**Hand-over note: visit to a network switch maker**

They need a 1x6 press-fit SFP+ cage with heat sinks. It guides, latches, shields and cools six plug-in modules side by side. Volume is 100,000 a year. It is a mid-priced product, so cost counts in every piece.

**Fixed interfaces (mm)**
- Ports to SFF-8432: 14.0 x 8.95 inside, 48.8 long, pitch 14.25.
- Modules: 13.55 x 8.55, rear 47.5 behind the mouth. Latch post on the board side, 2.65 wide, 0.65 high, 2.5 behind the mouth.
- Board connectors: 11.2 wide, 5.4 high, starting 38.4 behind the mouth.
- Front panel: opening 86.5 x 10.4, lying 3 to 4.5 behind the mouths, relieved 7 wide and 0.6 deep at each latch.
- Board: 1.57 thick, starting 7 behind the mouths. Plated holes of 1.05 ±0.05 lie on seven lines, 14.25 apart, in patterns A-B-A-B-B-A-B. Ahead of the rear row, A is at 37.1, 27.1, 17.1, 9.6 and 4.6; B is at 32.1, 22.1, 12.1 and 2.1. The rear row has one hole 4.8 beside each port's middle. Guide holes of 0.95 lie at each port's middle on that row, and 14.3 ahead of it on every line but the middle one.

**Targets**
- No solder; their press gives 900 N.
- A latched module holds against 90 N.
- Module in under 18 N, out under 12.5 N.
- A released module is kicked out with 11.5 to 22 N (INF-8074i).
- Each module gives off 1.5 W. Its top stays within 40 °C of the air, which flows front to rear at 1.5 to 2 m/s.
- Over all tolerances, module tops sit up to 0.3 mm high or low. Modules are swapped live, without tools.
- Grounding contact on all four sides of the panel opening, with no gap over 10 mm.
- At most 18.5 mm above the board and 50 g.
- -40 to +85 °C.

**Our side**
We are a stamping and small-parts shop. Near-identical pieces must share a tool, and assemblers can't adjust cages one by one.

**Design reasoning**

## What the ports and the panel leave us

The pitch is 14.25 and a port is 14.0 wide, so only 0.25 mm remains between neighbours. That is one sheet, shared by two ports. The roof, floor and walls are therefore all drawn in 0.25 strip: 85.75 wide over the side walls, 48.8 long and 9.45 high over roof and floor.

The loads that matter are:
- 90 N on one latch
- 900 N from the press
- a 0.65 latch post passing under each latch
- modules whose tops don't all sit at the same height.

A module 8.55 high in a port of 8.95 leaves 0.4 above it, and that gap governs the cooling.

## Choices at the limits

| Question | Taken | Weighed | Why it loses |
|---|---|---|---|
| Port walls | Shared dividers | Six single cages | Two walls in 0.25 would be 0.125 each |
| Heat path | Sink that rides on the module | Sink fixed to the roof | 0.4 of air over a 28.5 x 7.7 pad: 1.5 W x 0.0004 / (0.026 x 0.000219) = 105 °C |
| Number of sinks | One a port | One bar over six | A bar rests on the highest modules and leaves air over the others |
| Sink metal | Aluminium | Zinc | Six sinks of about 1,000 mm³ weigh 16 g in aluminium and 40 g in zinc; the cage would reach 65 g |
| Panel contact | Fingers of 0.05 foil | Fingers cut from the 0.25 walls | Five times the bending stress for the same squeeze |
| Rear wall | Its own stamping | Folded from the cover | Its near flap would cross the kick-out spring in the flat blank |

## Pressing in without solder

A hole may measure 1.00 to 1.10. A solid pin can't suit both, so each pin has an eye 1.25 wide with an opening of 0.65. The corners of the 0.25 strip bear in the round hole, so the two beams close by 0.18 to 0.28 and stay sprung against the copper.

There are 35 eyes: 9 on the cover, 20 on the dividers and 6 on the rear plate. The press allows 900 / 35 = 26 N each. I expect about 700 N in all, to be tested. Of fourteen plain posts, 0.6 wide, twelve enter the guide holes and two, on the middle divider, enter plated holes. Rear shoulders and the folded front tabs meet the board at one level, 9.75 from the roof's outside.

## A latch that must bend 0.93

The floor covers the front 30 mm and leaves the connector bays open. A tongue 6 wide is cut from it in each port. Its catch dips 0.28 into the port, to follow a module that sits off the floor, so the post must lift it 0.28 + 0.65 = 0.93.

With a rigid root 6.5 behind the catch, the stress would be 1.5 x 110,000 x 0.25 x 0.93 / 6.5² = 908 MPa, too much for the bronze. The floor behind the root is therefore left free to bend. By estimate it gives two thirds of the stroke, or less once it touches the host board 0.3 away. At two thirds, 908 / 3 = 303 MPa is left in the tongue; the stress with the floor against the board has yet to be worked out, before the dies are cut. Rounded slots ease the root's corners.

The post catches on the straight front edge of a triangular hole. Beside the hole, 90 N pulls on (6 - 3.2) x 0.25 = 0.7 mm², or 129 MPa. The dip adds bending, so the latch needs a pull test.

## Sinks that ride, and the clip over them

Each sink's pad stands 0.75 into the empty port. A nominal module lifts it 0.35, and the clip's frame stops it at 0.75, flush with the roof. Bevels 2.5 long let the module slide under in either direction.

The sink has 40 pins, 5.1 long. With the base they offer about 1,500 mm². At an assumed 40 W/m²K, 1.5 W warms them 25 °C above the air. The bare 36 x 13 base alone would run 80 °C above it.

One clip of 0.2 hard stainless strip serves all six. Six leaves press on each sink, in the channels between the pins. Leaves that only just reached a sink at rest would give a nominal module under 2 N, so the die forms them 0.7 lower. They should then give 5.5 N a sink. The model shows them pressed back by sinks at rest, and keeps their free form for the die. At 5.5 N a leaf's root sees 0.92 x 9 / (1.7 x 0.2² / 6) = 730 MPa. Two hooks on each divider hold the frame down. It slides back 1 mm under them and snaps over a tooth, without screws or adjustment.

## The kick-out that doesn't fit

Above the connector, 4.1 mm of height is free. An arm 2 wide, bent from the rear of a wall, crosses there, and the module presses it back 1.2. At 1 N on a lever of 9.6 its root sees 9.6 / (2 x 0.25² / 6) = 461 MPa. For 11.5 N at that stress it would have to be 23 wide. What fits is a spring of about 1 N that helps the hand on the module's bail. The switch maker must say whether that will do; if not, a separate, stronger spring has to be worked out for each port, at the price of six more pieces. It has yet to be shown that one fits the 48.55 - 47.5 = 1.05 between module and rear plate, and its 11.5 N or more would leave at most 6.5 of the 18 N push for connector, latch and sink.

## Fingers round the nose

Two foil springs meet half way up each side. Their arches stand 0.56 to 0.64 proud and are squeezed 0.17 to 0.18 by the panel. The finger over each latch hangs on a neck of its own and lifts with the latch. It lies in the panel's relief and doesn't touch at rest, which leaves a gap of 7, the relief's width, between the contacts beside it.

## Pieces and how they are made

At 100,000 a year, progressive dies pay for all the strip parts.

| Piece | Count | Material | Process and what it asks |
|---|---|---|---|
| Cover | 1 | Phosphor bronze 0.25, nickel | Progressive die; bends at 0.5 inside radius or more, lugs freed by slots |
| Dividers A, B, C | 2, 2, 1 | As cover | One die with changed punches for the pins and folded tabs; tabs stay straight until fitted |
| Rear plate | 1 | As cover | Progressive die; two corner flaps |
| Bottom plate | 1 | As cover | Progressive die; tongues slotted free before bending |
| EMI springs | 2 | Phosphor bronze 0.05, nickel | Progressive die; slits between fingers, free ends that slide |
| Heat sinks | 6 | Aluminium A380, black | Die cast with 2° draft, coated, pad milled bare; sawing pins from an extrusion needs cross-cuts on 600,000 pieces |
| Clip | 1 | Stainless 301, 0.2 | Progressive die; inside radii 0.8 across the grain, 1.2 along it |

Nothing is bought in finished form.

## Building it up from the roof

1. Lay the cover roof down and drop the five dividers into its slots.
2. Snap on the rear plate, then the bottom plate. Laser weld the flush tabs, the rear seam and the nose corners.
3. Slide on both EMI springs with their ears under the side bridges. Fold the divider tabs and weld the springs.
4. Turn the cage over and set the six sinks in their windows.
5. Press the clip flat, 1 mm ahead of its place, and slide it back until it snaps.

## Verdict on each target

| Target | Verdict |
|---|---|
| Ports, pitch, connector room | Met: 14.0 x 8.95 x 48.8 at 14.25; the floor ends at 30 |
| No solder | Drawn without solder; the hold of the 35 sprung eyes is to be tested |
| Press, 900 N | To be tested; about 700 N expected |
| Latch, 90 N | To be tested; 129 MPa beside the hole, plus bending |
| In under 18 N, out under 12.5 N | To be tested with connectors |
| Kick-out, 11.5 to 22 N | **Missed**: about 1 N; a question for the switch maker |
| Within 40 °C of the air | To be tested; about 25 °C plus the contact |
| Module tops 0.3 high or low | Travel met: the sinks ride 0.05 to 0.65 and stop at 0.75. The leaves' stress is open, as below |
| Swapped without tools | Met: the module's own bail lifts the latch |
| Shared tools, no adjusting | Met for the dividers: one die makes all three, and no step adjusts a cage. A shared die for the two EMI springs is still to be planned |
| Panel contact gaps under 10 | Met: 7 at the latches |
| Height, 18.5 | Met: 9.75 + 6.1 + 0.75 = 16.6 with a sink at its stop |
| Mass, 50 g | Met: 41 g |
| -40 to +85 °C | To be tested; every spring is metal |
| Mid-range cost | Not costed; dies, strip, plating and welding must be priced before release |

Three weak spots remain:
- A panel 0.1 off centre brings the fingers on one side to about their elastic limit. The switch maker must say how far it can stray; if further, the arches need a new shape.
- With a sink at its stop, the clip's leaves reach an estimated 1,000 MPa, about the yield strength of full-hard 301. A module 0.3 high already gives 730 x 1.35 / 1.05 = 939 MPa. Leaves longer than 9, or formed less than 0.7 lower, have to be worked out before release.
- About 1 N from the side bends a pin, so cages must travel in trays.

## Weak kick-out: not ready for release

The model that follows still has the 1 N arms. They hold up its release until the switch maker accepts them or stronger springs take their place. The latch's stress with the floor against the board, the clip's leaves and the cost must be settled before release too.

design.py (build123d, millimetres) builds the pieces and their assembly, and ends with product, the parts list, where each made piece names the folder of its shop programs. Its other words: bodies: what moves as one, the first standing still; joins: how the copies of a body hold; joints: a tree, each at 0 in the pose drawn; holds_by: the pair that keeps a setting, or hand, or load; flexible: thin and springy; stops: copies that meet at the end of a range; order: each copy with the way it comes from, and how far; show: about six seconds of the product at work; stands: false if it is held, hung or bolted down; mounted: what a wall, door or bench holds; set: formed after fitting; bends: pressed aside as the other moves; part_of: the larger machine; limbs: a latch, tab or flap that bends as part of its piece; yearly: how many are made in a year; spec: the ratings, loads, sizes and flows of such a product; tolerances: datums, sizes and fits that matter, by piece.

FILE: design.py
"""In the cage's own axes x = 0 at the mouths, y = 0 on the middle divider and z = 0 on the
outside of the cover; z rises toward the host board."""
from math import cos, radians, sin, tan

from build123d import *


# Ports: SFP cage to SFF-8432, 14 x 8.95 x 48.8
PORTS, PORT_W, PORT_H, LENGTH = 6, 14, 8.95, 48.8
T, FOIL = 0.25, 0.05  # walls; EMI springs
BEND_R = 2 * T  # the least that spring bronze bears
PITCH = PORT_W + T
PORT_Y = [(i - (PORTS - 1) / 2) * PITCH for i in range(PORTS)]
DIVIDER_Y = [y + PITCH / 2 for y in PORT_Y[:-1]]
WALL_Y = PORTS * PITCH / 2  # middle of a side wall
HALF_W = WALL_Y + T / 2
EDGE_Z = T + PORT_H  # edge of the walls, under the bottom plate
HEIGHT = EDGE_Z + T
REAR_X = LENGTH - T
WALL_END = REAR_X - BEND_R
PLAY, END_PLAY = 0.05, 0.1  # beside a tab in its slot, and at its ends
CUT_W, RELIEF_W = 0.25, 0.5  # slots that free a spring or tab; bend reliefs
SLOT_W = T + 2 * PLAY
THROUGH = 20  # depth of cuts that go right through

# Eye-of-the-needle pins for plated holes of 1.05, and plain posts for holes of 0.95.
# Each wall takes one of the two rows of the SFP cage footprint (INF-8074i), measured from the rear row
REAR_ROW = LENGTH - T / 2
ROW_A = [REAR_ROW - x for x in (37.1, 27.1, 17.1, 9.6, 4.6)]
ROW_B = [REAR_ROW - x for x in (32.1, 22.1, 12.1, 2.1)]
SIDE_PINS = {-1: ROW_A, 1: ROW_B}  # near and far wall
SEAT_Z, SHOULDER_W = HEIGHT + FOIL + T, 2  # the front tabs are struck flush with the shoulders
TIP_Z, TIP_W, NECK_W = 12.5, 0.4, 0.7
EYE_Z, EYE_W, EYE_HOLE_W, EYE_HOLE_L = 10.8, 1.25, 0.65, 2  # open wherever it is wider than its hole
POST_X, POST_W, POST_Z = REAR_ROW - 14.3, 0.6, 10.9  # slim enough to find their holes
REAR_PIN_Y, REAR_NOTCH_Y, REAR_NOTCH_D = -4.8, 3.1, 0.4  # from the middle of each port

# Dividers: pins, plain posts, shouldered pegs, and where the pair of folded tabs stands
DIVIDER_A = {"pins": ROW_A, "posts": [POST_X], "pegs": [], "pair": 24.5}
DIVIDER_B = {"pins": ROW_B, "posts": [POST_X], "pegs": [], "pair": 22}
DIVIDER_C = {"pins": ROW_B[:2], "posts": [], "pegs": ROW_B[2:], "pair": 22}
DIVIDERS = list(zip(DIVIDER_Y, (DIVIDER_B, DIVIDER_A, DIVIDER_C, DIVIDER_B, DIVIDER_A)))
HOLE_AT, HOLE_D = (42.8, 4.2), 1.5
PAIR_L, PAIR_TAB_W = 2.8, 0.7
FOLD_L, FOLD_Z, FOLD_GAIN = 1.15, HEIGHT - BEND_R, 0.15  # reach of a folded tab, its root, what its bend saves
FRONT_TAB_X, FRONT_TAB_W = 8.5, 0.9
REAR_TAB_Z, REAR_TAB_W = 5.85, 3.4
NOSE_TAB_X, TOP_TAB_X, TAB_W = 3, (8, 21, 37), 2  # laser welded flush in their slots

# Kick-out springs, bent from the rear end of the near wall and of each divider.
# With about 1 N they only help the hand: an SFP+ module is pulled out by its bail.
KICK_ROOT, KICK_Z, KICK_W = 47, 2.45, 2
KICK_CREST_X, KICK_CREST_Y = 46.4, 9.6  # a stroke of 1.2, which this bronze springs back from
KICK_PATH = [(KICK_ROOT, 0), (48.2, 0), (48.2, 1.3), (KICK_CREST_X, KICK_CREST_Y), (46.7, 10.8)]
KICK_RADII = [0.75, 0.75, 2]
KICK_SLANT_Y, KICK_TIP_Z, KICK_TIP_W = (2, 7), 1.15, 1.5  # it tapers toward the cover for an even stress
KICK_TURN = 7.5  # so far an SFP module on its stop, 47.5 deep, presses it back

# Tongues bent out of the side walls: lugs for the two plates, and a bridge over the ears of the EMI springs
LUG_L, LUG_RISE, CATCH_PLAY = 0.8, 35, 0.2
LUG_PATH = [(-T, 0), (0, 0), (LUG_L * cos(radians(LUG_RISE)), LUG_L * sin(radians(LUG_RISE)))]
LUG_REACH = LUG_PATH[-1][0] + T / 2 * sin(radians(LUG_RISE))
PLATE_LUG_X, PLATE_LUG_Z, PLATE_LUG_W = (15, 24), 8.05, 1.3
FLAP_X, FLAP_LUG_X, FLAP_LUG_Z, FLAP_LUG_W = 43.9, 46.45, 5.1, 2
BRIDGE_X, BRIDGE_W, BRIDGE_L = 9, 1.3, 4.6
BRIDGE_H, BRIDGE_RAMP = 0.35, 0.55  # bronze can't be stretched so far, so one end is cut free
BRIDGE_PATH = [(-T, 0), (0, 0), (BRIDGE_RAMP, BRIDGE_H), (BRIDGE_L - BRIDGE_RAMP, BRIDGE_H), (BRIDGE_L, 0)]
# Each tongue: x and z of its root, the way it runs in x and z, its width, the length of its opening, its path
TONGUES = [*[((x, PLATE_LUG_Z), (0, -1), PLATE_LUG_W, LUG_L + CUT_W, LUG_PATH) for x in PLATE_LUG_X],
           ((FLAP_LUG_X, FLAP_LUG_Z), (-1, 0), FLAP_LUG_W, LUG_L + CUT_W, LUG_PATH),
           ((BRIDGE_X, (HEIGHT + BRIDGE_L) / 2), (0, -1), BRIDGE_W, BRIDGE_L + 2 * CUT_W, BRIDGE_PATH)]

# Bottom plate; the open bays behind it take SFF-8071 connectors
PLATE_L, FLANGE_X, FLANGE_Z, STEP_X, STEP_Z = 30, 9.4, 6.6, 12.4, 7.6
PLATE_NOSE_Y = HALF_W - 0.1
LATCH_W, LATCH_TURN = 6, 8  # so far it clears the SFP latch post, 0.65 high
# The floor behind the root bends with the tongue and gives two thirds of the stroke; round slots ease the root
LATCH_ROOT, ROOT_SLOT_L, ROOT_SLOT_W = 9.2, 1.8, 0.8
LATCH_DIP = 0.35  # into the port, so that the catch follows a module that is lifted off the floor
LATCH_PATH = [(LATCH_ROOT - ROOT_SLOT_W / 2, 0), (6.5, 0), (1.2, -LATCH_DIP), (0.1, 0.2)]
LATCH_RADII = [1, BEND_R]
LATCH_HOLE_X, LATCH_HOLE_L, LATCH_HOLE_W = 2.3, 3.4, 3.2  # for the SFP post of 2.65 x 2.6, 2.5 behind the stop

# EMI springs. Their fingers bear on a bezel opening centred on the nose, 3 to 4.5 behind the mouth.
# At each latch the bezel is relieved 7 wide and 0.6 deep, for the tongue and the finger that rides on it.
BEZEL_W, BEZEL_H, SQUEEZE = 86.5, 10.4, 0.18
FOIL_R, SPRING_L, SEAM = 0.15, 9.25, 0.2
FINGER_ROOT, RAMP_X, KNEE_X, CREST_X, TAIL_X = 1, 1.6, 2.4, 4, 5.7
ARCH_H, SIDE_ARCH_H = (BEZEL_H - HEIGHT) / 2 + SQUEEZE, BEZEL_W / 2 - HALF_W + SQUEEZE
FINGER_PATH, SIDE_FINGER_PATH = ([(FINGER_ROOT, 0), (RAMP_X, 0), (KNEE_X, h * 2 / 3), (CREST_X, h), (TAIL_X, 0), (end, 0)]
                                 for h, end in ((ARCH_H, 6.1), (SIDE_ARCH_H, 7)))
ARCH_RADII = [0.3, 1.5, 2.5, 0.4]
BAY_W, BAY_END, SIDE_BAY_W, SIDE_BAY_END, SIDE_BAY_Z = 13.5, 6.5, 3.7, 7.4, 2.4
FINGER_GAP, SLIT_W, SLIT_Y, SLIT_X, MID_SLIT_X = 0.1, 0.3, 3.3, 2.3, (3.2, 5.3)
MOUTH_NOTCH_W, MOUTH_NOTCH_L = 7.5, 1.5
# The finger over a latch hangs on the rear band by a neck, so that it lifts without the others
RIDER_PATH, RIDER_RADII = [(BAY_END, 0), *FINGER_PATH[-2:0:-1]], ARCH_RADII[:0:-1]
RIDER_W, RIDER_NECK_W = 2 * SLIT_Y - SLIT_W, 1.5
EAR_W, EAR_END, EAR_R = 1.65, 11.6, 1.2

# Heat sinks; each pad bears on the flat top of an SFP module, 8.55 high
DECK = 6.1  # from the tips of the fins to the cover
SINK_X, WINDOW_L, WINDOW_W, WINDOW_R = 28.9, 28.8, 8, 0.8
GUIDE_L, GUIDE_D = 3, 1  # tongues in each window, which keep the sink from being dragged along
SINK_L, SINK_W, SINK_R, BASE_T = 36, 13, 0.5, 1  # one sink a port
MODULE_H, RIDE = 8.55, 0.35  # a module lifts the sink by RIDE, give or take 0.3
LIFT = PORT_H - MODULE_H + RIDE  # the clip stops it where the pad is flush with the roof
PAD_PLAY, BEVEL_L = 0.15, 2.5  # the pad is skimmed flat and bare
PAD_L, PAD_H = WINDOW_L - 2 * PAD_PLAY, T + LIFT
FIN_ROWS, ROW_PITCH, FIN_W = 10, 3.1, 1.2
FIN_L, DRAFT, ROOT_R = 1, 2, 0.5  # thick and tapered enough to fill and leave the die
FIN_COLUMNS, COLUMN_PITCH = 4, 3.65

# Heat sink clip: it stands on its two flanges, and hooks on the dividers hold it down beside the roots of its leaves
CLIP_T, CLIP_HALF_W, FRONT_X, BACK_X = 0.2, 42.3, 8.3, 48.4
RAIL_R, CLIP_R = 4 * CLIP_T, 6 * CLIP_T  # the least that hard strip bears across and along the grain
CLIP_Z = -(BASE_T + LIFT + CLIP_T / 2)  # middle of the frame
CLIP_PATH = [(FRONT_X, -FOIL), (FRONT_X, CLIP_Z), (BACK_X, CLIP_Z), (BACK_X, 0)]
RAIL_X, RAIL_LEG, RAIL_ANGLE = (10.1, 45.9), 0.95, 75  # too short for a square bend at this radius
RAIL_Y = CLIP_HALF_W + (RAIL_R + CLIP_T / 2) * tan(radians(RAIL_ANGLE / 2))
LIP_Y, LIP_Z = RAIL_Y + RAIL_LEG * cos(radians(RAIL_ANGLE)), CLIP_Z - RAIL_LEG * sin(radians(RAIL_ANGLE))
RAIL_PATH = [(-LIP_Y, LIP_Z), (-RAIL_Y, CLIP_Z), (RAIL_Y, CLIP_Z), (LIP_Y, LIP_Z)]
CARRIER_Y, CARRIER_NOTCH_W = PORT_Y[2:4], 3.5  # where the die's carrier passes the front flange
HOOK_X, HOOK_W, HOOK_NOSE, HOOK_H = (13.6, 44.2), 1.2, 0.9, 1.5
SLIDE, TOOTH_W, TOOTH_CATCH = 1, 2, 0.7  # it slides back under the hooks until its bars snap over a tooth
OPENING_X, OPENING_L, OPENING_W = SINK_X + SLIDE / 2, 30.7, 12.9  # round the fins of each sink
LEAF_Y, LEAF_W, LEAF_L, FOOT_L = (-COLUMN_PITCH, 0, COLUMN_PITCH), 1.7, 9, 4  # six leaves press on each sink
LEAF_ROOT = -OPENING_L / 2
LEAF_TIP = LEAF_ROOT + LEAF_L
LEAF_PATH = [(LEAF_ROOT, 0), (LEAF_TIP - FOOT_L, 0), (LEAF_TIP, LIFT), (LEAF_TIP + 1, LIFT / 2)]
LEAF_RADII = [CLIP_R, CLIP_R]
LEAF_SET = 0.75  # the die forms their feet nearer the cover, by 0.7 once the corners are rounded, and the sinks press them back
FREE_LEAF_PATH = [*LEAF_PATH[:2], *[(x, z + LEAF_SET) for x, z in LEAF_PATH[2:]]]


def patch(u0, u1, v0, v1):
    """A rectangle given by its limits."""
    with BuildSketch() as rectangle:
        with Locations(((u0 + u1) / 2, (v0 + v1) / 2)):
            Rectangle(u1 - u0, v1 - v0)
    return rectangle.sketch


def bent_strip(path, radii, thickness=T):
    """Section of a strip whose middle follows the path, with these inside radii."""
    with BuildSketch() as strip:
        with BuildLine():
            FilletPolyline(*path, radius=[r + thickness / 2 for r in radii])
        trace(line_width=thickness)
    return strip.sketch


def corner(u, v, way, radius, thickness=T):
    """Section of a square bend at (u, v), coming along u and turning up (way 1) or down (way -1)."""
    leg = radius + thickness
    return bent_strip([(u - leg, v), (u, v), (u, v + way * leg)], [radius], thickness)


def legs(pins, posts=(), pegs=(), flush=()):
    """What stands on a wall's edge. Shoulders seat on the host board, or lie flush in the bottom plate."""
    foot = EDGE_Z - BEND_R
    with BuildSketch() as pin:
        with BuildLine():
            ThreePointArc((NECK_W / 2, SEAT_Z), (EYE_W / 2, EYE_Z), (TIP_W / 2, TIP_Z - TIP_W))
            Line((TIP_W / 2, TIP_Z - TIP_W), (TIP_W / 2, TIP_Z - TIP_W / 2))
            RadiusArc((TIP_W / 2, TIP_Z - TIP_W / 2), (0, TIP_Z), -TIP_W / 2)
            Polyline((0, TIP_Z), (0, foot), (NECK_W / 2, foot), (NECK_W / 2, SEAT_Z))
        make_face()
        mirror(about=Plane.YZ)
        with Locations((0, EYE_Z)):
            Ellipse(EYE_HOLE_W / 2, EYE_HOLE_L / 2, mode=Mode.SUBTRACT)
    with BuildSketch() as row:
        for u in (*pins, *pegs):
            add(patch(u - SHOULDER_W / 2, u + SHOULDER_W / 2, foot, HEIGHT if u in flush else SEAT_Z))
        with Locations(*[(u, 0) for u in pins]):
            add(pin.sketch)
        with Locations(*[(u, foot) for u in (*posts, *pegs)]):
            RectangleRounded(POST_W, POST_Z - foot, POST_W / 3, align=(Align.CENTER, Align.MIN))
    return row.sketch


def through_plate(pins):
    return [x for x in pins if x < PLATE_L]


def kick_notch():
    return patch(KICK_ROOT, LENGTH, KICK_Z - KICK_W / 2 - CUT_W, KICK_Z + KICK_W / 2 + CUT_W)


def kick_spring(wall_y):
    widths = [(-T, KICK_Z, KICK_W), (KICK_SLANT_Y[0], KICK_Z, KICK_W),
              (KICK_SLANT_Y[1], KICK_TIP_Z, KICK_TIP_W), (PORT_W, KICK_TIP_Z, KICK_TIP_W)]
    with BuildPart() as spring:
        extrude(bent_strip(KICK_PATH, KICK_RADII), THROUGH, both=True)
        with BuildSketch(Plane.YZ):
            Polygon(*[(y, z - w / 2) for y, z, w in widths], *[(y, z + w / 2) for y, z, w in widths[::-1]], align=None)
        extrude(amount=LENGTH, mode=Mode.INTERSECT)
    return Pos(0, wall_y) * spring.part


def window(play=0):
    """A window of the cover; with play, the pad that rides in it."""
    with BuildSketch() as outline:
        RectangleRounded(WINDOW_L - 2 * play, WINDOW_W - 2 * play, WINDOW_R)
        with GridLocations(0, WINDOW_W, 1, 2):
            RectangleRounded(GUIDE_L + 2 * play, 2 * (GUIDE_D + play), SINK_R, mode=Mode.SUBTRACT)
    return outline.sketch


def cover_top():
    """The cover between its bends, with the sinks' windows and the dividers' slots; it runs over the rear plate's edge."""
    flat = HALF_W - T - BEND_R
    tabs = [(x, TAB_W) for x in (NOSE_TAB_X, *TOP_TAB_X)] + [(SINK_X, TOOTH_W)]
    tabs += [(x + (HOOK_W - HOOK_NOSE) / 2, HOOK_W + HOOK_NOSE) for x in HOOK_X]
    with BuildSketch() as top:
        add(patch(0, LENGTH, -flat, flat))
        with Locations(*[(SINK_X, y) for y in PORT_Y]):
            add(window(), mode=Mode.SUBTRACT)
        for x, length in tabs:
            with Locations(*[(x, y) for y in DIVIDER_Y]):
                Rectangle(length + 2 * END_PLAY, SLOT_W, mode=Mode.SUBTRACT)
    return top.sketch


def side_wall(side):
    """The near (-1) or far (1) wall of the cover, in x and z."""
    with BuildSketch() as wall:
        add(patch(0, WALL_END, T + BEND_R, EDGE_Z))
        add(patch(FLANGE_X - CATCH_PLAY, PLATE_L + CATCH_PLAY, EDGE_Z - BEND_R, EDGE_Z), mode=Mode.SUBTRACT)
        add(legs(SIDE_PINS[side], posts=[POST_X], flush=through_plate(SIDE_PINS[side])))
        for root, way, width, length, _ in TONGUES:
            half = width / 2 + CUT_W
            add(Plane(root, x_dir=way, z_dir=(0, 0, 1)) * patch(-T, length, -half, half), mode=Mode.SUBTRACT)
        if side < 0:
            add(kick_notch(), mode=Mode.SUBTRACT)
    return wall.sketch


def make_cover():
    with BuildPart() as cover:
        with BuildSketch(Plane.YZ):
            add(corner(WALL_Y, T / 2, 1, BEND_R))
            mirror(about=Plane.YZ)
        extrude(amount=WALL_END)
        extrude(cover_top(), T)
        for side in (-1, 1):
            y = side * WALL_Y
            extrude(Plane.XZ.offset(-y) * side_wall(side), T / 2, both=True)
            for (x, z), (way_x, way_z), width, _, path in TONGUES:
                section = Plane((x, y, z), x_dir=(way_x, 0, way_z), z_dir=(-side * way_z, 0, side * way_x))
                extrude(section * bent_strip(path, [BEND_R] * (len(path) - 2)), width / 2, both=True)
        add(kick_spring(-WALL_Y))
    return cover.part


def rear_wall():
    """The rear plate between its bends, in y and z."""
    flat = HALF_W - BEND_R
    with BuildSketch() as wall:
        add(patch(-flat, flat, T, EDGE_Z))
        for y in PORT_Y:
            add(patch(y + REAR_PIN_Y, y + REAR_NOTCH_Y, EDGE_Z - REAR_NOTCH_D, EDGE_Z), mode=Mode.SUBTRACT)
        add(legs([y + REAR_PIN_Y for y in PORT_Y], pegs=PORT_Y))
        with Locations(*[(y, REAR_TAB_Z) for y in DIVIDER_Y]):
            Rectangle(SLOT_W, REAR_TAB_W + 2 * END_PLAY, mode=Mode.SUBTRACT)
    return wall.sketch


def rear_flap():
    """A corner flap of the rear plate, in x and z."""
    half = FLAP_LUG_W / 2 + CATCH_PLAY
    with BuildSketch() as flap:
        add(patch(FLAP_X, WALL_END, T, EDGE_Z))
        add(patch(FLAP_LUG_X - LUG_REACH - PLAY, FLAP_LUG_X + CATCH_PLAY, FLAP_LUG_Z - half, FLAP_LUG_Z + half),
            mode=Mode.SUBTRACT)
    return flap.sketch


def make_rear_plate():
    """A stamping of its own: in the cover's blank its near flap would cross the kick-out spring."""
    x, y = REAR_ROW, HALF_W + T / 2
    with BuildPart() as plate:
        with BuildSketch(Plane.XY.offset(T)):
            add(corner(x, y, -1, BEND_R))
            mirror(about=Plane.XZ)
        extrude(amount=EDGE_Z - T)
        extrude(Plane.YZ.offset(x) * rear_wall(), T / 2, both=True)
        for side in (-1, 1):
            extrude(Plane.XZ.offset(side * y) * rear_flap(), T / 2, both=True)
    return plate.part


def folded_tabs(pattern):
    """Each tab of a divider that is folded over the bottom plate: x, width, way, and the face it lies on."""
    reach = (PAIR_L - PAIR_TAB_W) / 2
    return [(FRONT_TAB_X, FRONT_TAB_W, -1, HEIGHT + FOIL),
            (pattern["pair"] - reach, PAIR_TAB_W, -1, HEIGHT),
            (pattern["pair"] + reach, PAIR_TAB_W, 1, HEIGHT)]


def clip_hooks():
    """Two hooks that open to the front, and the tooth that keeps the clip from sliding out of them."""
    z = CLIP_Z - CLIP_T / 2
    with BuildSketch() as hooks:
        with Locations(*[(x, 0) for x in HOOK_X]):
            Polygon((0, T), (0, z), (T - HOOK_NOSE, z), (-HOOK_NOSE, z - T), (-HOOK_NOSE, z - HOOK_H),
                    (HOOK_W, z - HOOK_H), (HOOK_W, T), align=None)
        add(patch(SINK_X - TOOTH_W / 2, SINK_X + TOOTH_W / 2, z + CLIP_T - TOOTH_CATCH, T))
    return hooks.sketch


def divider_wall(pattern, stamped):
    """A divider in x and z; as stamped, its tabs still stand straight."""
    with BuildSketch() as wall:
        add(patch(0, REAR_X, T, EDGE_Z))
        for x, width, _, z in folded_tabs(pattern):
            add(patch(x - width / 2 - CUT_W, x + width / 2 + CUT_W, FOLD_Z, EDGE_Z), mode=Mode.SUBTRACT)
            if stamped:
                add(patch(x - width / 2, x + width / 2, FOLD_Z, z + FOLD_L - FOLD_GAIN))
        add(legs(pattern["pins"], pattern["posts"], pattern["pegs"], flush=through_plate(pattern["pins"])))
        add(patch(NOSE_TAB_X - TAB_W / 2, NOSE_TAB_X + TAB_W / 2, 0, HEIGHT))
        for x in TOP_TAB_X:
            add(patch(x - TAB_W / 2, x + TAB_W / 2, 0, T))
        add(patch(REAR_X, LENGTH, REAR_TAB_Z - REAR_TAB_W / 2, REAR_TAB_Z + REAR_TAB_W / 2))
        add(clip_hooks())
        add(kick_notch(), mode=Mode.SUBTRACT)
        with Locations(HOLE_AT):
            Circle(HOLE_D / 2, mode=Mode.SUBTRACT)
    return wall.sketch


def divider(pattern, stamped=False):
    with BuildPart() as wall:
        extrude(Plane.XZ * divider_wall(pattern, stamped), T / 2, both=True)
        add(kick_spring(0))
        if not stamped:
            for x, width, way, z in folded_tabs(pattern):
                fold = bent_strip([(0, FOLD_Z - T), (0, z + T / 2), (way * FOLD_L, z + T / 2)], [BEND_R])
                extrude(Plane.YZ.offset(x) * fold, width / 2, both=True)
    return wall.part


def make_divider_a():
    return divider(DIVIDER_A)


def make_divider_b():
    return divider(DIVIDER_B)


def make_divider_c():
    return divider(DIVIDER_C)

def latch_room():
    """What is cut from the floor for one tongue, with the slots beside its root."""
    slot_x = LATCH_PATH[0][0]
    with BuildSketch() as room:
        add(patch(0, slot_x, -LATCH_W / 2 - CUT_W, LATCH_W / 2 + CUT_W))
        with Locations(*[(slot_x, side * (LATCH_W + ROOT_SLOT_L) / 2) for side in (-1, 1)]):
            SlotOverall(ROOT_SLOT_L, ROOT_SLOT_W, rotation=90)
    return room.sketch

def plate_floor():
    """The bottom plate between its bends, with room for the latch tongues and slots for the dividers."""
    flat = HALF_W - BEND_R
    with BuildSketch() as floor:
        add(patch(0, PLATE_L, -flat, flat))
        add(patch(0, FLANGE_X - RELIEF_W, -PLATE_NOSE_Y, PLATE_NOSE_Y))
        with Locations(*[(FLANGE_X - RELIEF_W / 2, side * flat) for side in (-1, 1)]):
            Rectangle(RELIEF_W, T, mode=Mode.SUBTRACT)
        with Locations(*[(0, y) for y in PORT_Y]):
            add(latch_room(), mode=Mode.SUBTRACT)
        for y, pattern in DIVIDERS:
            tabs = [(NOSE_TAB_X, TAB_W), (FRONT_TAB_X, FRONT_TAB_W), (pattern["pair"], PAIR_L)]
            for x, length in tabs + [(x, SHOULDER_W) for x in through_plate(pattern["pins"])]:
                with Locations((x, y)):
                    Rectangle(length + 2 * END_PLAY, SLOT_W, mode=Mode.SUBTRACT)
            for x, width, way, _ in folded_tabs(pattern):
                with Locations((x, y + way * BEND_R / 2)):
                    Rectangle(width + 2 * END_PLAY, BEND_R, mode=Mode.SUBTRACT)
    return floor.sketch


def pin_notches(side):
    """From where to where the pins of a side wall pass through the plate's bend."""
    half = SHOULDER_W / 2 + CATCH_PLAY
    return [(x - half, x + half) for x in through_plate(SIDE_PINS[side])]


def plate_flange():
    """A flange of the bottom plate, in x and z."""
    half = PLATE_LUG_W / 2 + CATCH_PLAY
    with BuildSketch() as flange:
        add(patch(FLANGE_X, PLATE_L, STEP_Z, EDGE_Z - BEND_R))
        add(patch(STEP_X, PLATE_L, FLANGE_Z, STEP_Z))
        for x in PLATE_LUG_X:
            add(patch(x - half, x + half, PLATE_LUG_Z - LUG_REACH - PLAY, PLATE_LUG_Z + END_PLAY), mode=Mode.SUBTRACT)
    return flange.sketch


def latch_hole():
    """A triangle with rounded corners; its front edge holds the module's post."""
    x, half = LATCH_HOLE_X, LATCH_HOLE_W / 2
    with BuildSketch() as hole:
        Polygon((x, -half), (x + 2 * T, -half), (x + LATCH_HOLE_L, -T), (x + LATCH_HOLE_L, T),
                (x + 2 * T, half), (x, half), align=None)
        fillet(hole.vertices(), T)
    return hole.sketch


def make_bottom_plate():
    y, z = HALF_W + T / 2, EDGE_Z + T / 2
    with BuildPart() as tongue:
        extrude(Plane.XZ * bent_strip(LATCH_PATH, LATCH_RADII), LATCH_W / 2, both=True)
        extrude(latch_hole(), THROUGH, both=True, mode=Mode.SUBTRACT)
    with BuildPart() as plate:
        with BuildSketch(Plane.YZ.offset(FLANGE_X)):
            add(corner(y, z, -1, BEND_R))
            mirror(about=Plane.YZ)
        extrude(amount=PLATE_L - FLANGE_X)
        extrude(Plane.XY.offset(z) * plate_floor(), T / 2, both=True)
        for side in (-1, 1):
            flange = Plane.XZ.offset(-side * y)
            extrude(flange * plate_flange(), T / 2, both=True)
            for x0, x1 in pin_notches(side):
                extrude(flange * patch(x0, x1, EDGE_Z - BEND_R, SEAT_Z), T / 2 + BEND_R, both=True, mode=Mode.SUBTRACT)
        with Locations(*[(0, port, z) for port in PORT_Y]):
            add(tongue.part)
    return plate.part


def finger_cuts(latch):
    """Slits that part the fingers of one port; over a latch, the notch for its lip and the room for the rider."""
    with BuildSketch() as cuts:
        for y in (-SLIT_Y, SLIT_Y):
            add(patch(SLIT_X, BAY_END, y - SLIT_W / 2, y + SLIT_W / 2))
        add(patch(*MID_SLIT_X, -SLIT_W / 2, SLIT_W / 2))
        if latch:
            add(patch(0, MOUTH_NOTCH_L, -MOUTH_NOTCH_W / 2, MOUTH_NOTCH_W / 2))
            add(patch(0, BAY_END, -SLIT_Y - SLIT_W / 2, SLIT_Y + SLIT_W / 2))
    return cuts.sketch


def rider_cuts():
    """The middle slit of the finger that rides on a latch, and the gaps beside its neck."""
    with BuildSketch() as cuts:
        add(patch(FINGER_PATH[-1][0], BAY_END, RIDER_NECK_W / 2, SLIT_Y))
        mirror(about=Plane.XZ)
        add(patch(*MID_SLIT_X, -SLIT_W / 2, SLIT_W / 2))
    return cuts.sketch


def spring_band(latch):
    """The long face of an EMI spring between its folds, with bays for the fingers and notches for the folded tabs."""
    flat, notch = HALF_W - FOIL_R, FRONT_TAB_X - FRONT_TAB_W / 2 - END_PLAY
    with BuildSketch() as band:
        add(patch(0, SPRING_L, -flat, flat))
        for y in PORT_Y:
            add(patch(FINGER_ROOT, BAY_END, y - BAY_W / 2, y + BAY_W / 2), mode=Mode.SUBTRACT)
        if latch:
            for y in DIVIDER_Y:
                add(patch(notch, SPRING_L, y - BEND_R, y + SLOT_W / 2), mode=Mode.SUBTRACT)
    return band.sketch


def spring_end():
    """An end of an EMI spring, in x and the depth below its long face; the ear goes under the bridge."""
    seam, half = HEIGHT / 2 - SEAM / 2, SIDE_BAY_W / 2
    with BuildSketch() as end:
        add(patch(0, EAR_END, seam - EAR_W, seam))
        fillet(end.vertices().group_by(Axis.X)[-1].sort_by(Axis.Y)[0], EAR_R)
        add(patch(0, BRIDGE_X - BRIDGE_W / 2 - END_PLAY, FOIL_R, seam))
        add(patch(0, SPRING_L, FOIL_R, (HEIGHT - BRIDGE_L) / 2 - T))
        add(patch(FINGER_ROOT, SIDE_BAY_END, SIDE_BAY_Z - half, SIDE_BAY_Z + half), mode=Mode.SUBTRACT)
    return end.sketch


def emi_spring(latch):
    """Half of the collar round the nose, lying on z = 0 with its ends hanging down."""
    y, z = HALF_W + FOIL / 2, FOIL / 2
    with BuildPart() as rider:
        extrude(Plane.XZ * bent_strip(RIDER_PATH, RIDER_RADII, FOIL), RIDER_W / 2, both=True)
        extrude(rider_cuts(), THROUGH, both=True, mode=Mode.SUBTRACT)
    with BuildPart() as spring:
        extrude(Plane.YZ * corner(y, z, -1, FOIL_R, FOIL), SPRING_L, dir=(1, 0, 0))
        extrude(Plane((0, y, 0), x_dir=(1, 0, 0), z_dir=(0, 1, 0)) * spring_end(), FOIL / 2, both=True)
        side_finger = Pos(0, y, -SIDE_BAY_Z) * bent_strip(SIDE_FINGER_PATH, ARCH_RADII, FOIL)
        extrude(side_finger, SIDE_BAY_W / 2 - FINGER_GAP, both=True)
        mirror(about=Plane.XZ)
        extrude(spring_band(latch), FOIL)
        for port in PORT_Y:
            fingers = Pos(0, port, z) * (Plane.XZ * bent_strip(FINGER_PATH, ARCH_RADII, FOIL))
            extrude(fingers, BAY_W / 2 - FINGER_GAP, both=True)
            extrude(Pos(0, port) * finger_cuts(latch), THROUGH, both=True, mode=Mode.SUBTRACT)
            if latch:
                add(Pos(0, port, z) * rider.part)
    return spring.part


def make_bottom_emi_spring():
    return emi_spring(latch=True)


def make_top_emi_spring():
    return emi_spring(latch=False)


def make_heat_sink(stock=0):
    """The base seats on z = 0 and the fins hang below; the bevelled pad rises into the port, and is cast with stock to skim."""
    inner, pad_h = (FIN_ROWS - 1) * ROW_PITCH / 2, PAD_H + stock
    with BuildPart() as fin:
        Box(FIN_L, FIN_W, DECK - BASE_T, align=(Align.CENTER, Align.CENTER, Align.MIN))
        draft(fin.faces().sort_by(Axis.Z)[1:-1], Plane.XY, -DRAFT)
    with BuildPart() as sink:
        with BuildSketch(Plane.XY.offset(-BASE_T)):
            RectangleRounded(SINK_L, SINK_W, SINK_R)
        extrude(amount=BASE_T, taper=DRAFT)
        with Locations((0, 0, -DECK)):
            with GridLocations(ROW_PITCH, COLUMN_PITCH, FIN_ROWS, FIN_COLUMNS):
                add(fin.part)
        roots = sink.edges().filter_by(Axis.Y).filter_by_position(Axis.Z, -BASE_T - PLAY, -BASE_T + PLAY)
        fillet(roots.filter_by_position(Axis.X, -inner, inner), ROOT_R)
        extrude(window(PAD_PLAY), pad_h, taper=DRAFT)
        with BuildSketch(Plane.XZ):
            Polygon((PAD_L / 2, T), (PAD_L / 2, pad_h), (PAD_L / 2 - BEVEL_L * (pad_h - T) / LIFT, pad_h), align=None)
            mirror(about=Plane.YZ)
        extrude(amount=THROUGH, both=True, mode=Mode.SUBTRACT)
    return sink.part


def clip_slots():
    """The slots in a bar of the clip, for the hooks and the tooth of one divider."""
    half = SLOT_W / 2 + PLAY
    with BuildSketch() as slots:
        for x in HOOK_X:
            add(patch(x - END_PLAY, x + HOOK_W + CATCH_PLAY + SLIDE, -half, half))
        add(patch(SINK_X - TOOTH_W / 2 - CATCH_PLAY, SINK_X + TOOTH_W / 2 + CATCH_PLAY, -half, half))
    return slots.sketch


def make_heat_sink_clip(free=False):
    """A frame round the fins, with three leaves at each end of each opening; unless free, sinks at rest press them back."""
    path = FREE_LEAF_PATH if free else LEAF_PATH
    notch = 2 * (CLIP_T / 2 + CLIP_R + RELIEF_W)
    with BuildPart() as leaves:
        for y in LEAF_Y:
            extrude(Pos(0, y) * (Plane.XZ * bent_strip(path, LEAF_RADII, CLIP_T)), LEAF_W / 2, both=True)
        mirror(about=Plane.YZ)
    with BuildPart() as clip:
        extrude(Plane.XZ * bent_strip(CLIP_PATH, [CLIP_R] * 2, CLIP_T), CLIP_HALF_W, both=True)
        with BuildSketch(Plane.YZ.offset(RAIL_X[0])):
            add(bent_strip(RAIL_PATH, [RAIL_R] * 2, CLIP_T))
        extrude(amount=RAIL_X[1] - RAIL_X[0])
        for y in DIVIDER_Y:
            extrude(Pos(0, y) * clip_slots(), THROUGH, both=True, mode=Mode.SUBTRACT)
        with Locations(*[(FRONT_X, y) for y in CARRIER_Y]):
            Box(notch, CARRIER_NOTCH_W, THROUGH, mode=Mode.SUBTRACT)
        with Locations(*[(OPENING_X, y, CLIP_Z) for y in PORT_Y]):
            Box(OPENING_L, OPENING_W, 2 * CLIP_T, mode=Mode.SUBTRACT)
            add(leaves.part)
    return clip.part


if __name__ == "__main__":
    divider_a, divider_b, heat_sink = make_divider_a(), make_divider_b(), make_heat_sink()
    assembly = Compound(children=[
        Location((0, 0, DECK)) * make_cover(),  # Cover-1
        *[Location((0, y, DECK)) * divider_a for y, pattern in DIVIDERS if pattern is DIVIDER_A],  # Divider A
        *[Location((0, y, DECK)) * divider_b for y, pattern in DIVIDERS if pattern is DIVIDER_B],  # Divider B
        Location((0, 0, DECK)) * make_divider_c(),  # Divider C-1
        Location((0, 0, DECK)) * make_rear_plate(),  # Rear plate-1
        Location((0, 0, DECK)) * make_bottom_plate(),  # Bottom plate-1
        Location((0, 0, DECK + HEIGHT)) * make_bottom_emi_spring(),  # Bottom EMI spring-1
        Location((0, 0, DECK), (180, 0, 0)) * make_top_emi_spring(),  # Top EMI spring-1
        *[Location((SINK_X, y, DECK)) * heat_sink for y in PORT_Y],  # Heat sink
        Location((0, 0, DECK)) * make_heat_sink_clip(),  # Heat sink clip-1
    ])

NUMBERS = range(1, PORTS + 1)
WALLS = ["Divider B-1", "Divider A-1", "Divider C-1", "Divider B-2", "Divider A-2"]
BRONZE = {"material": "phosphor bronze", "finish": "nickel"}


def latch(n, y):
    root, half = LATCH_ROOT - PLAY, (LATCH_W + CUT_W) / 2
    return {"name": f"latch {n}", "of": "Bottom plate-1", "box": [[-1, y - half, EDGE_Z - 1], [root, y + half, HEIGHT + 1]],
            "at": [root, y, DECK + EDGE_Z + T / 2], "axis": [0, 1, 0], "range": [0, LATCH_TURN]}


def kick_out(n, y):
    root = KICK_RADII[0]  # from its wall
    copy, wall = (WALLS[n - 2], 0) if n > 1 else ("Cover-1", -WALL_Y)
    return {"name": f"kick-out {n}", "of": copy,
            "box": [[SINK_X + WINDOW_L / 2, wall + root, T + PLAY], [REAR_X, wall + PORT_W, KICK_Z + KICK_W]],
            "at": [KICK_PATH[1][0], y - PITCH / 2 + root, DECK + KICK_Z], "axis": [0, 0, -1], "range": [0, KICK_TURN]}


def in_all_ports(seconds, moves):
    return {"move": {f"{name} {n}": value for name, value in moves.items() for n in NUMBERS}, "seconds": seconds}


product = {
    "name": "1x6 press-fit SFP+ cage with riding heat sinks",
    "yearly": 100000,
    "part_of": "network switch",
    "stands": False,
    "mounted": ["Cover-1", "Rear plate-1", *WALLS],  # their pins are pressed into the host board
    "pieces": {
        "Cover": {"folder": "cover", **BRONZE},
        "Divider A": {"folder": "divider_a", **BRONZE, "set": True},
        "Divider B": {"folder": "divider_b", **BRONZE, "set": True},
        "Divider C": {"folder": "divider_c", **BRONZE, "set": True},
        "Rear plate": {"folder": "rear_plate", **BRONZE},
        "Bottom plate": {"folder": "bottom_plate", **BRONZE},
        "Bottom EMI spring": {"folder": "bottom_emi_spring", **BRONZE, "flexible": True},
        "Top EMI spring": {"folder": "top_emi_spring", **BRONZE, "flexible": True},
        "Heat sink": {"folder": "heat_sink", "material": "aluminium A380", "finish": "black paint"},
        "Heat sink clip": {"folder": "heat_sink_clip", "material": "stainless spring steel 301", "finish": "stainless steel",
                           "flexible": True},
    },
    "bodies": {"cage": ["Cover-1"], **{f"sink {n}": [f"Heat sink-{n}"] for n in NUMBERS}},
    "joins": [
        # All welds are laser spots on plated strip
        *[[wall, other, "weld"] for wall in WALLS for other in ("Cover-1", "Rear plate-1")],  # on each flush tab
        *[[wall, "Bottom plate-1", "weld"] for wall in WALLS],  # on the nose tab, which ties the mouths
        *[[wall, other, "stake"] for wall in WALLS for other in ("Bottom plate-1", "Bottom EMI spring-1")],
        ["Rear plate-1", "Cover-1", "snap"],
        ["Rear plate-1", "Cover-1", "weld"],  # every 3 along the rear seam
        ["Bottom plate-1", "Cover-1", "snap"],
        ["Bottom plate-1", "Cover-1", "weld"],  # along both corners of the nose
        ["Bottom EMI spring-1", "Bottom plate-1", "weld"],  # on the front band; the rear band slides under the tabs
        ["Bottom EMI spring-1", "Cover-1", "weld"],  # on its folded ends
        ["Top EMI spring-1", "Cover-1", "weld"],  # before and behind the fingers, and on its folded ends
        *[["Heat sink clip-1", wall, "snap"] for wall in WALLS],
    ],
    # A module lifts its sink against the clip's leaves, which seat it again
    "joints": [{"name": f"lift {n}", "type": "slide", "on": "cage", "moves": f"sink {n}", "at": [SINK_X, y, DECK],
                "axis": [0, 0, -1], "range": [0, LIFT], "holds_by": ["Heat sink clip-1", f"Heat sink-{n}"]}
               for n, y in zip(NUMBERS, PORT_Y)],
    "stops": [{"joint": f"lift {n}", "at": at, "between": [f"Heat sink-{n}", stop]}
              for n in NUMBERS for at, stop in ((0, "Cover-1"), (LIFT, "Heat sink clip-1"))],
    "limbs": [limb(n, y) for limb in (latch, kick_out) for n, y in zip(NUMBERS, PORT_Y)],
    "bends": [*[["Heat sink clip-1", f"Heat sink-{n}"] for n in NUMBERS], ["Bottom EMI spring-1", "Bottom plate-1"]],
    "order": [
        {"put": ["Cover-1"]},
        {"put": WALLS, "from": [0, 0, 1], "travel": 15},
        {"put": ["Rear plate-1"], "from": [1, 0, 0], "travel": 10},
        {"put": ["Bottom plate-1"], "from": [0, 0, 1], "travel": 10},
        {"put": ["Bottom EMI spring-1"], "from": [-1, 0, 0], "travel": 15},
        {"put": ["Top EMI spring-1"], "from": [-1, 0, 0], "travel": 15},
        {"put": [f"Heat sink-{n}" for n in NUMBERS], "from": [0, 0, -1], "travel": 10},
        {"put": ["Heat sink clip-1"], "path": [[-SLIDE, 0, 0], [0, 0, -15]]},
    ],
    "show": [
        in_all_ports(1, {"lift": RIDE}),
        in_all_ports(1.2, {"latch": LATCH_TURN, "kick-out": KICK_TURN}),
        in_all_ports(0.6, {"latch": 0}),
        in_all_ports(1.2, {"latch": LATCH_TURN}),
        in_all_ports(0.8, {"latch": 0, "kick-out": 0}),
        in_all_ports(1.2, {"lift": 0}),
    ],
    "tolerances": {"Heat sink": {"datums": [[SINK_L / 2 - 2, 0, 0]], "features": [{"at": [0, 0, PAD_H], "place": 0.05, "ra": 0.8}]}},
    # The cage draws no power: its watts are the heat of six modules
    "spec": {"mates": [["Cover-1", "SFP cage"]], "size": [48.8, 87, 18.6], "grams": 41, "watts": 9, "celsius": [-40, 85],
             "air": {"in": [-1, 0, 0], "watts": 9, "rise": 10, "m_s": 2},
             "loads": [{"on": "Bottom plate-1", "newtons": 90, "way": [-1, 0, 0], "at": [LATCH_HOLE_X, PORT_Y[2], DECK + EDGE_Z]}]},
}
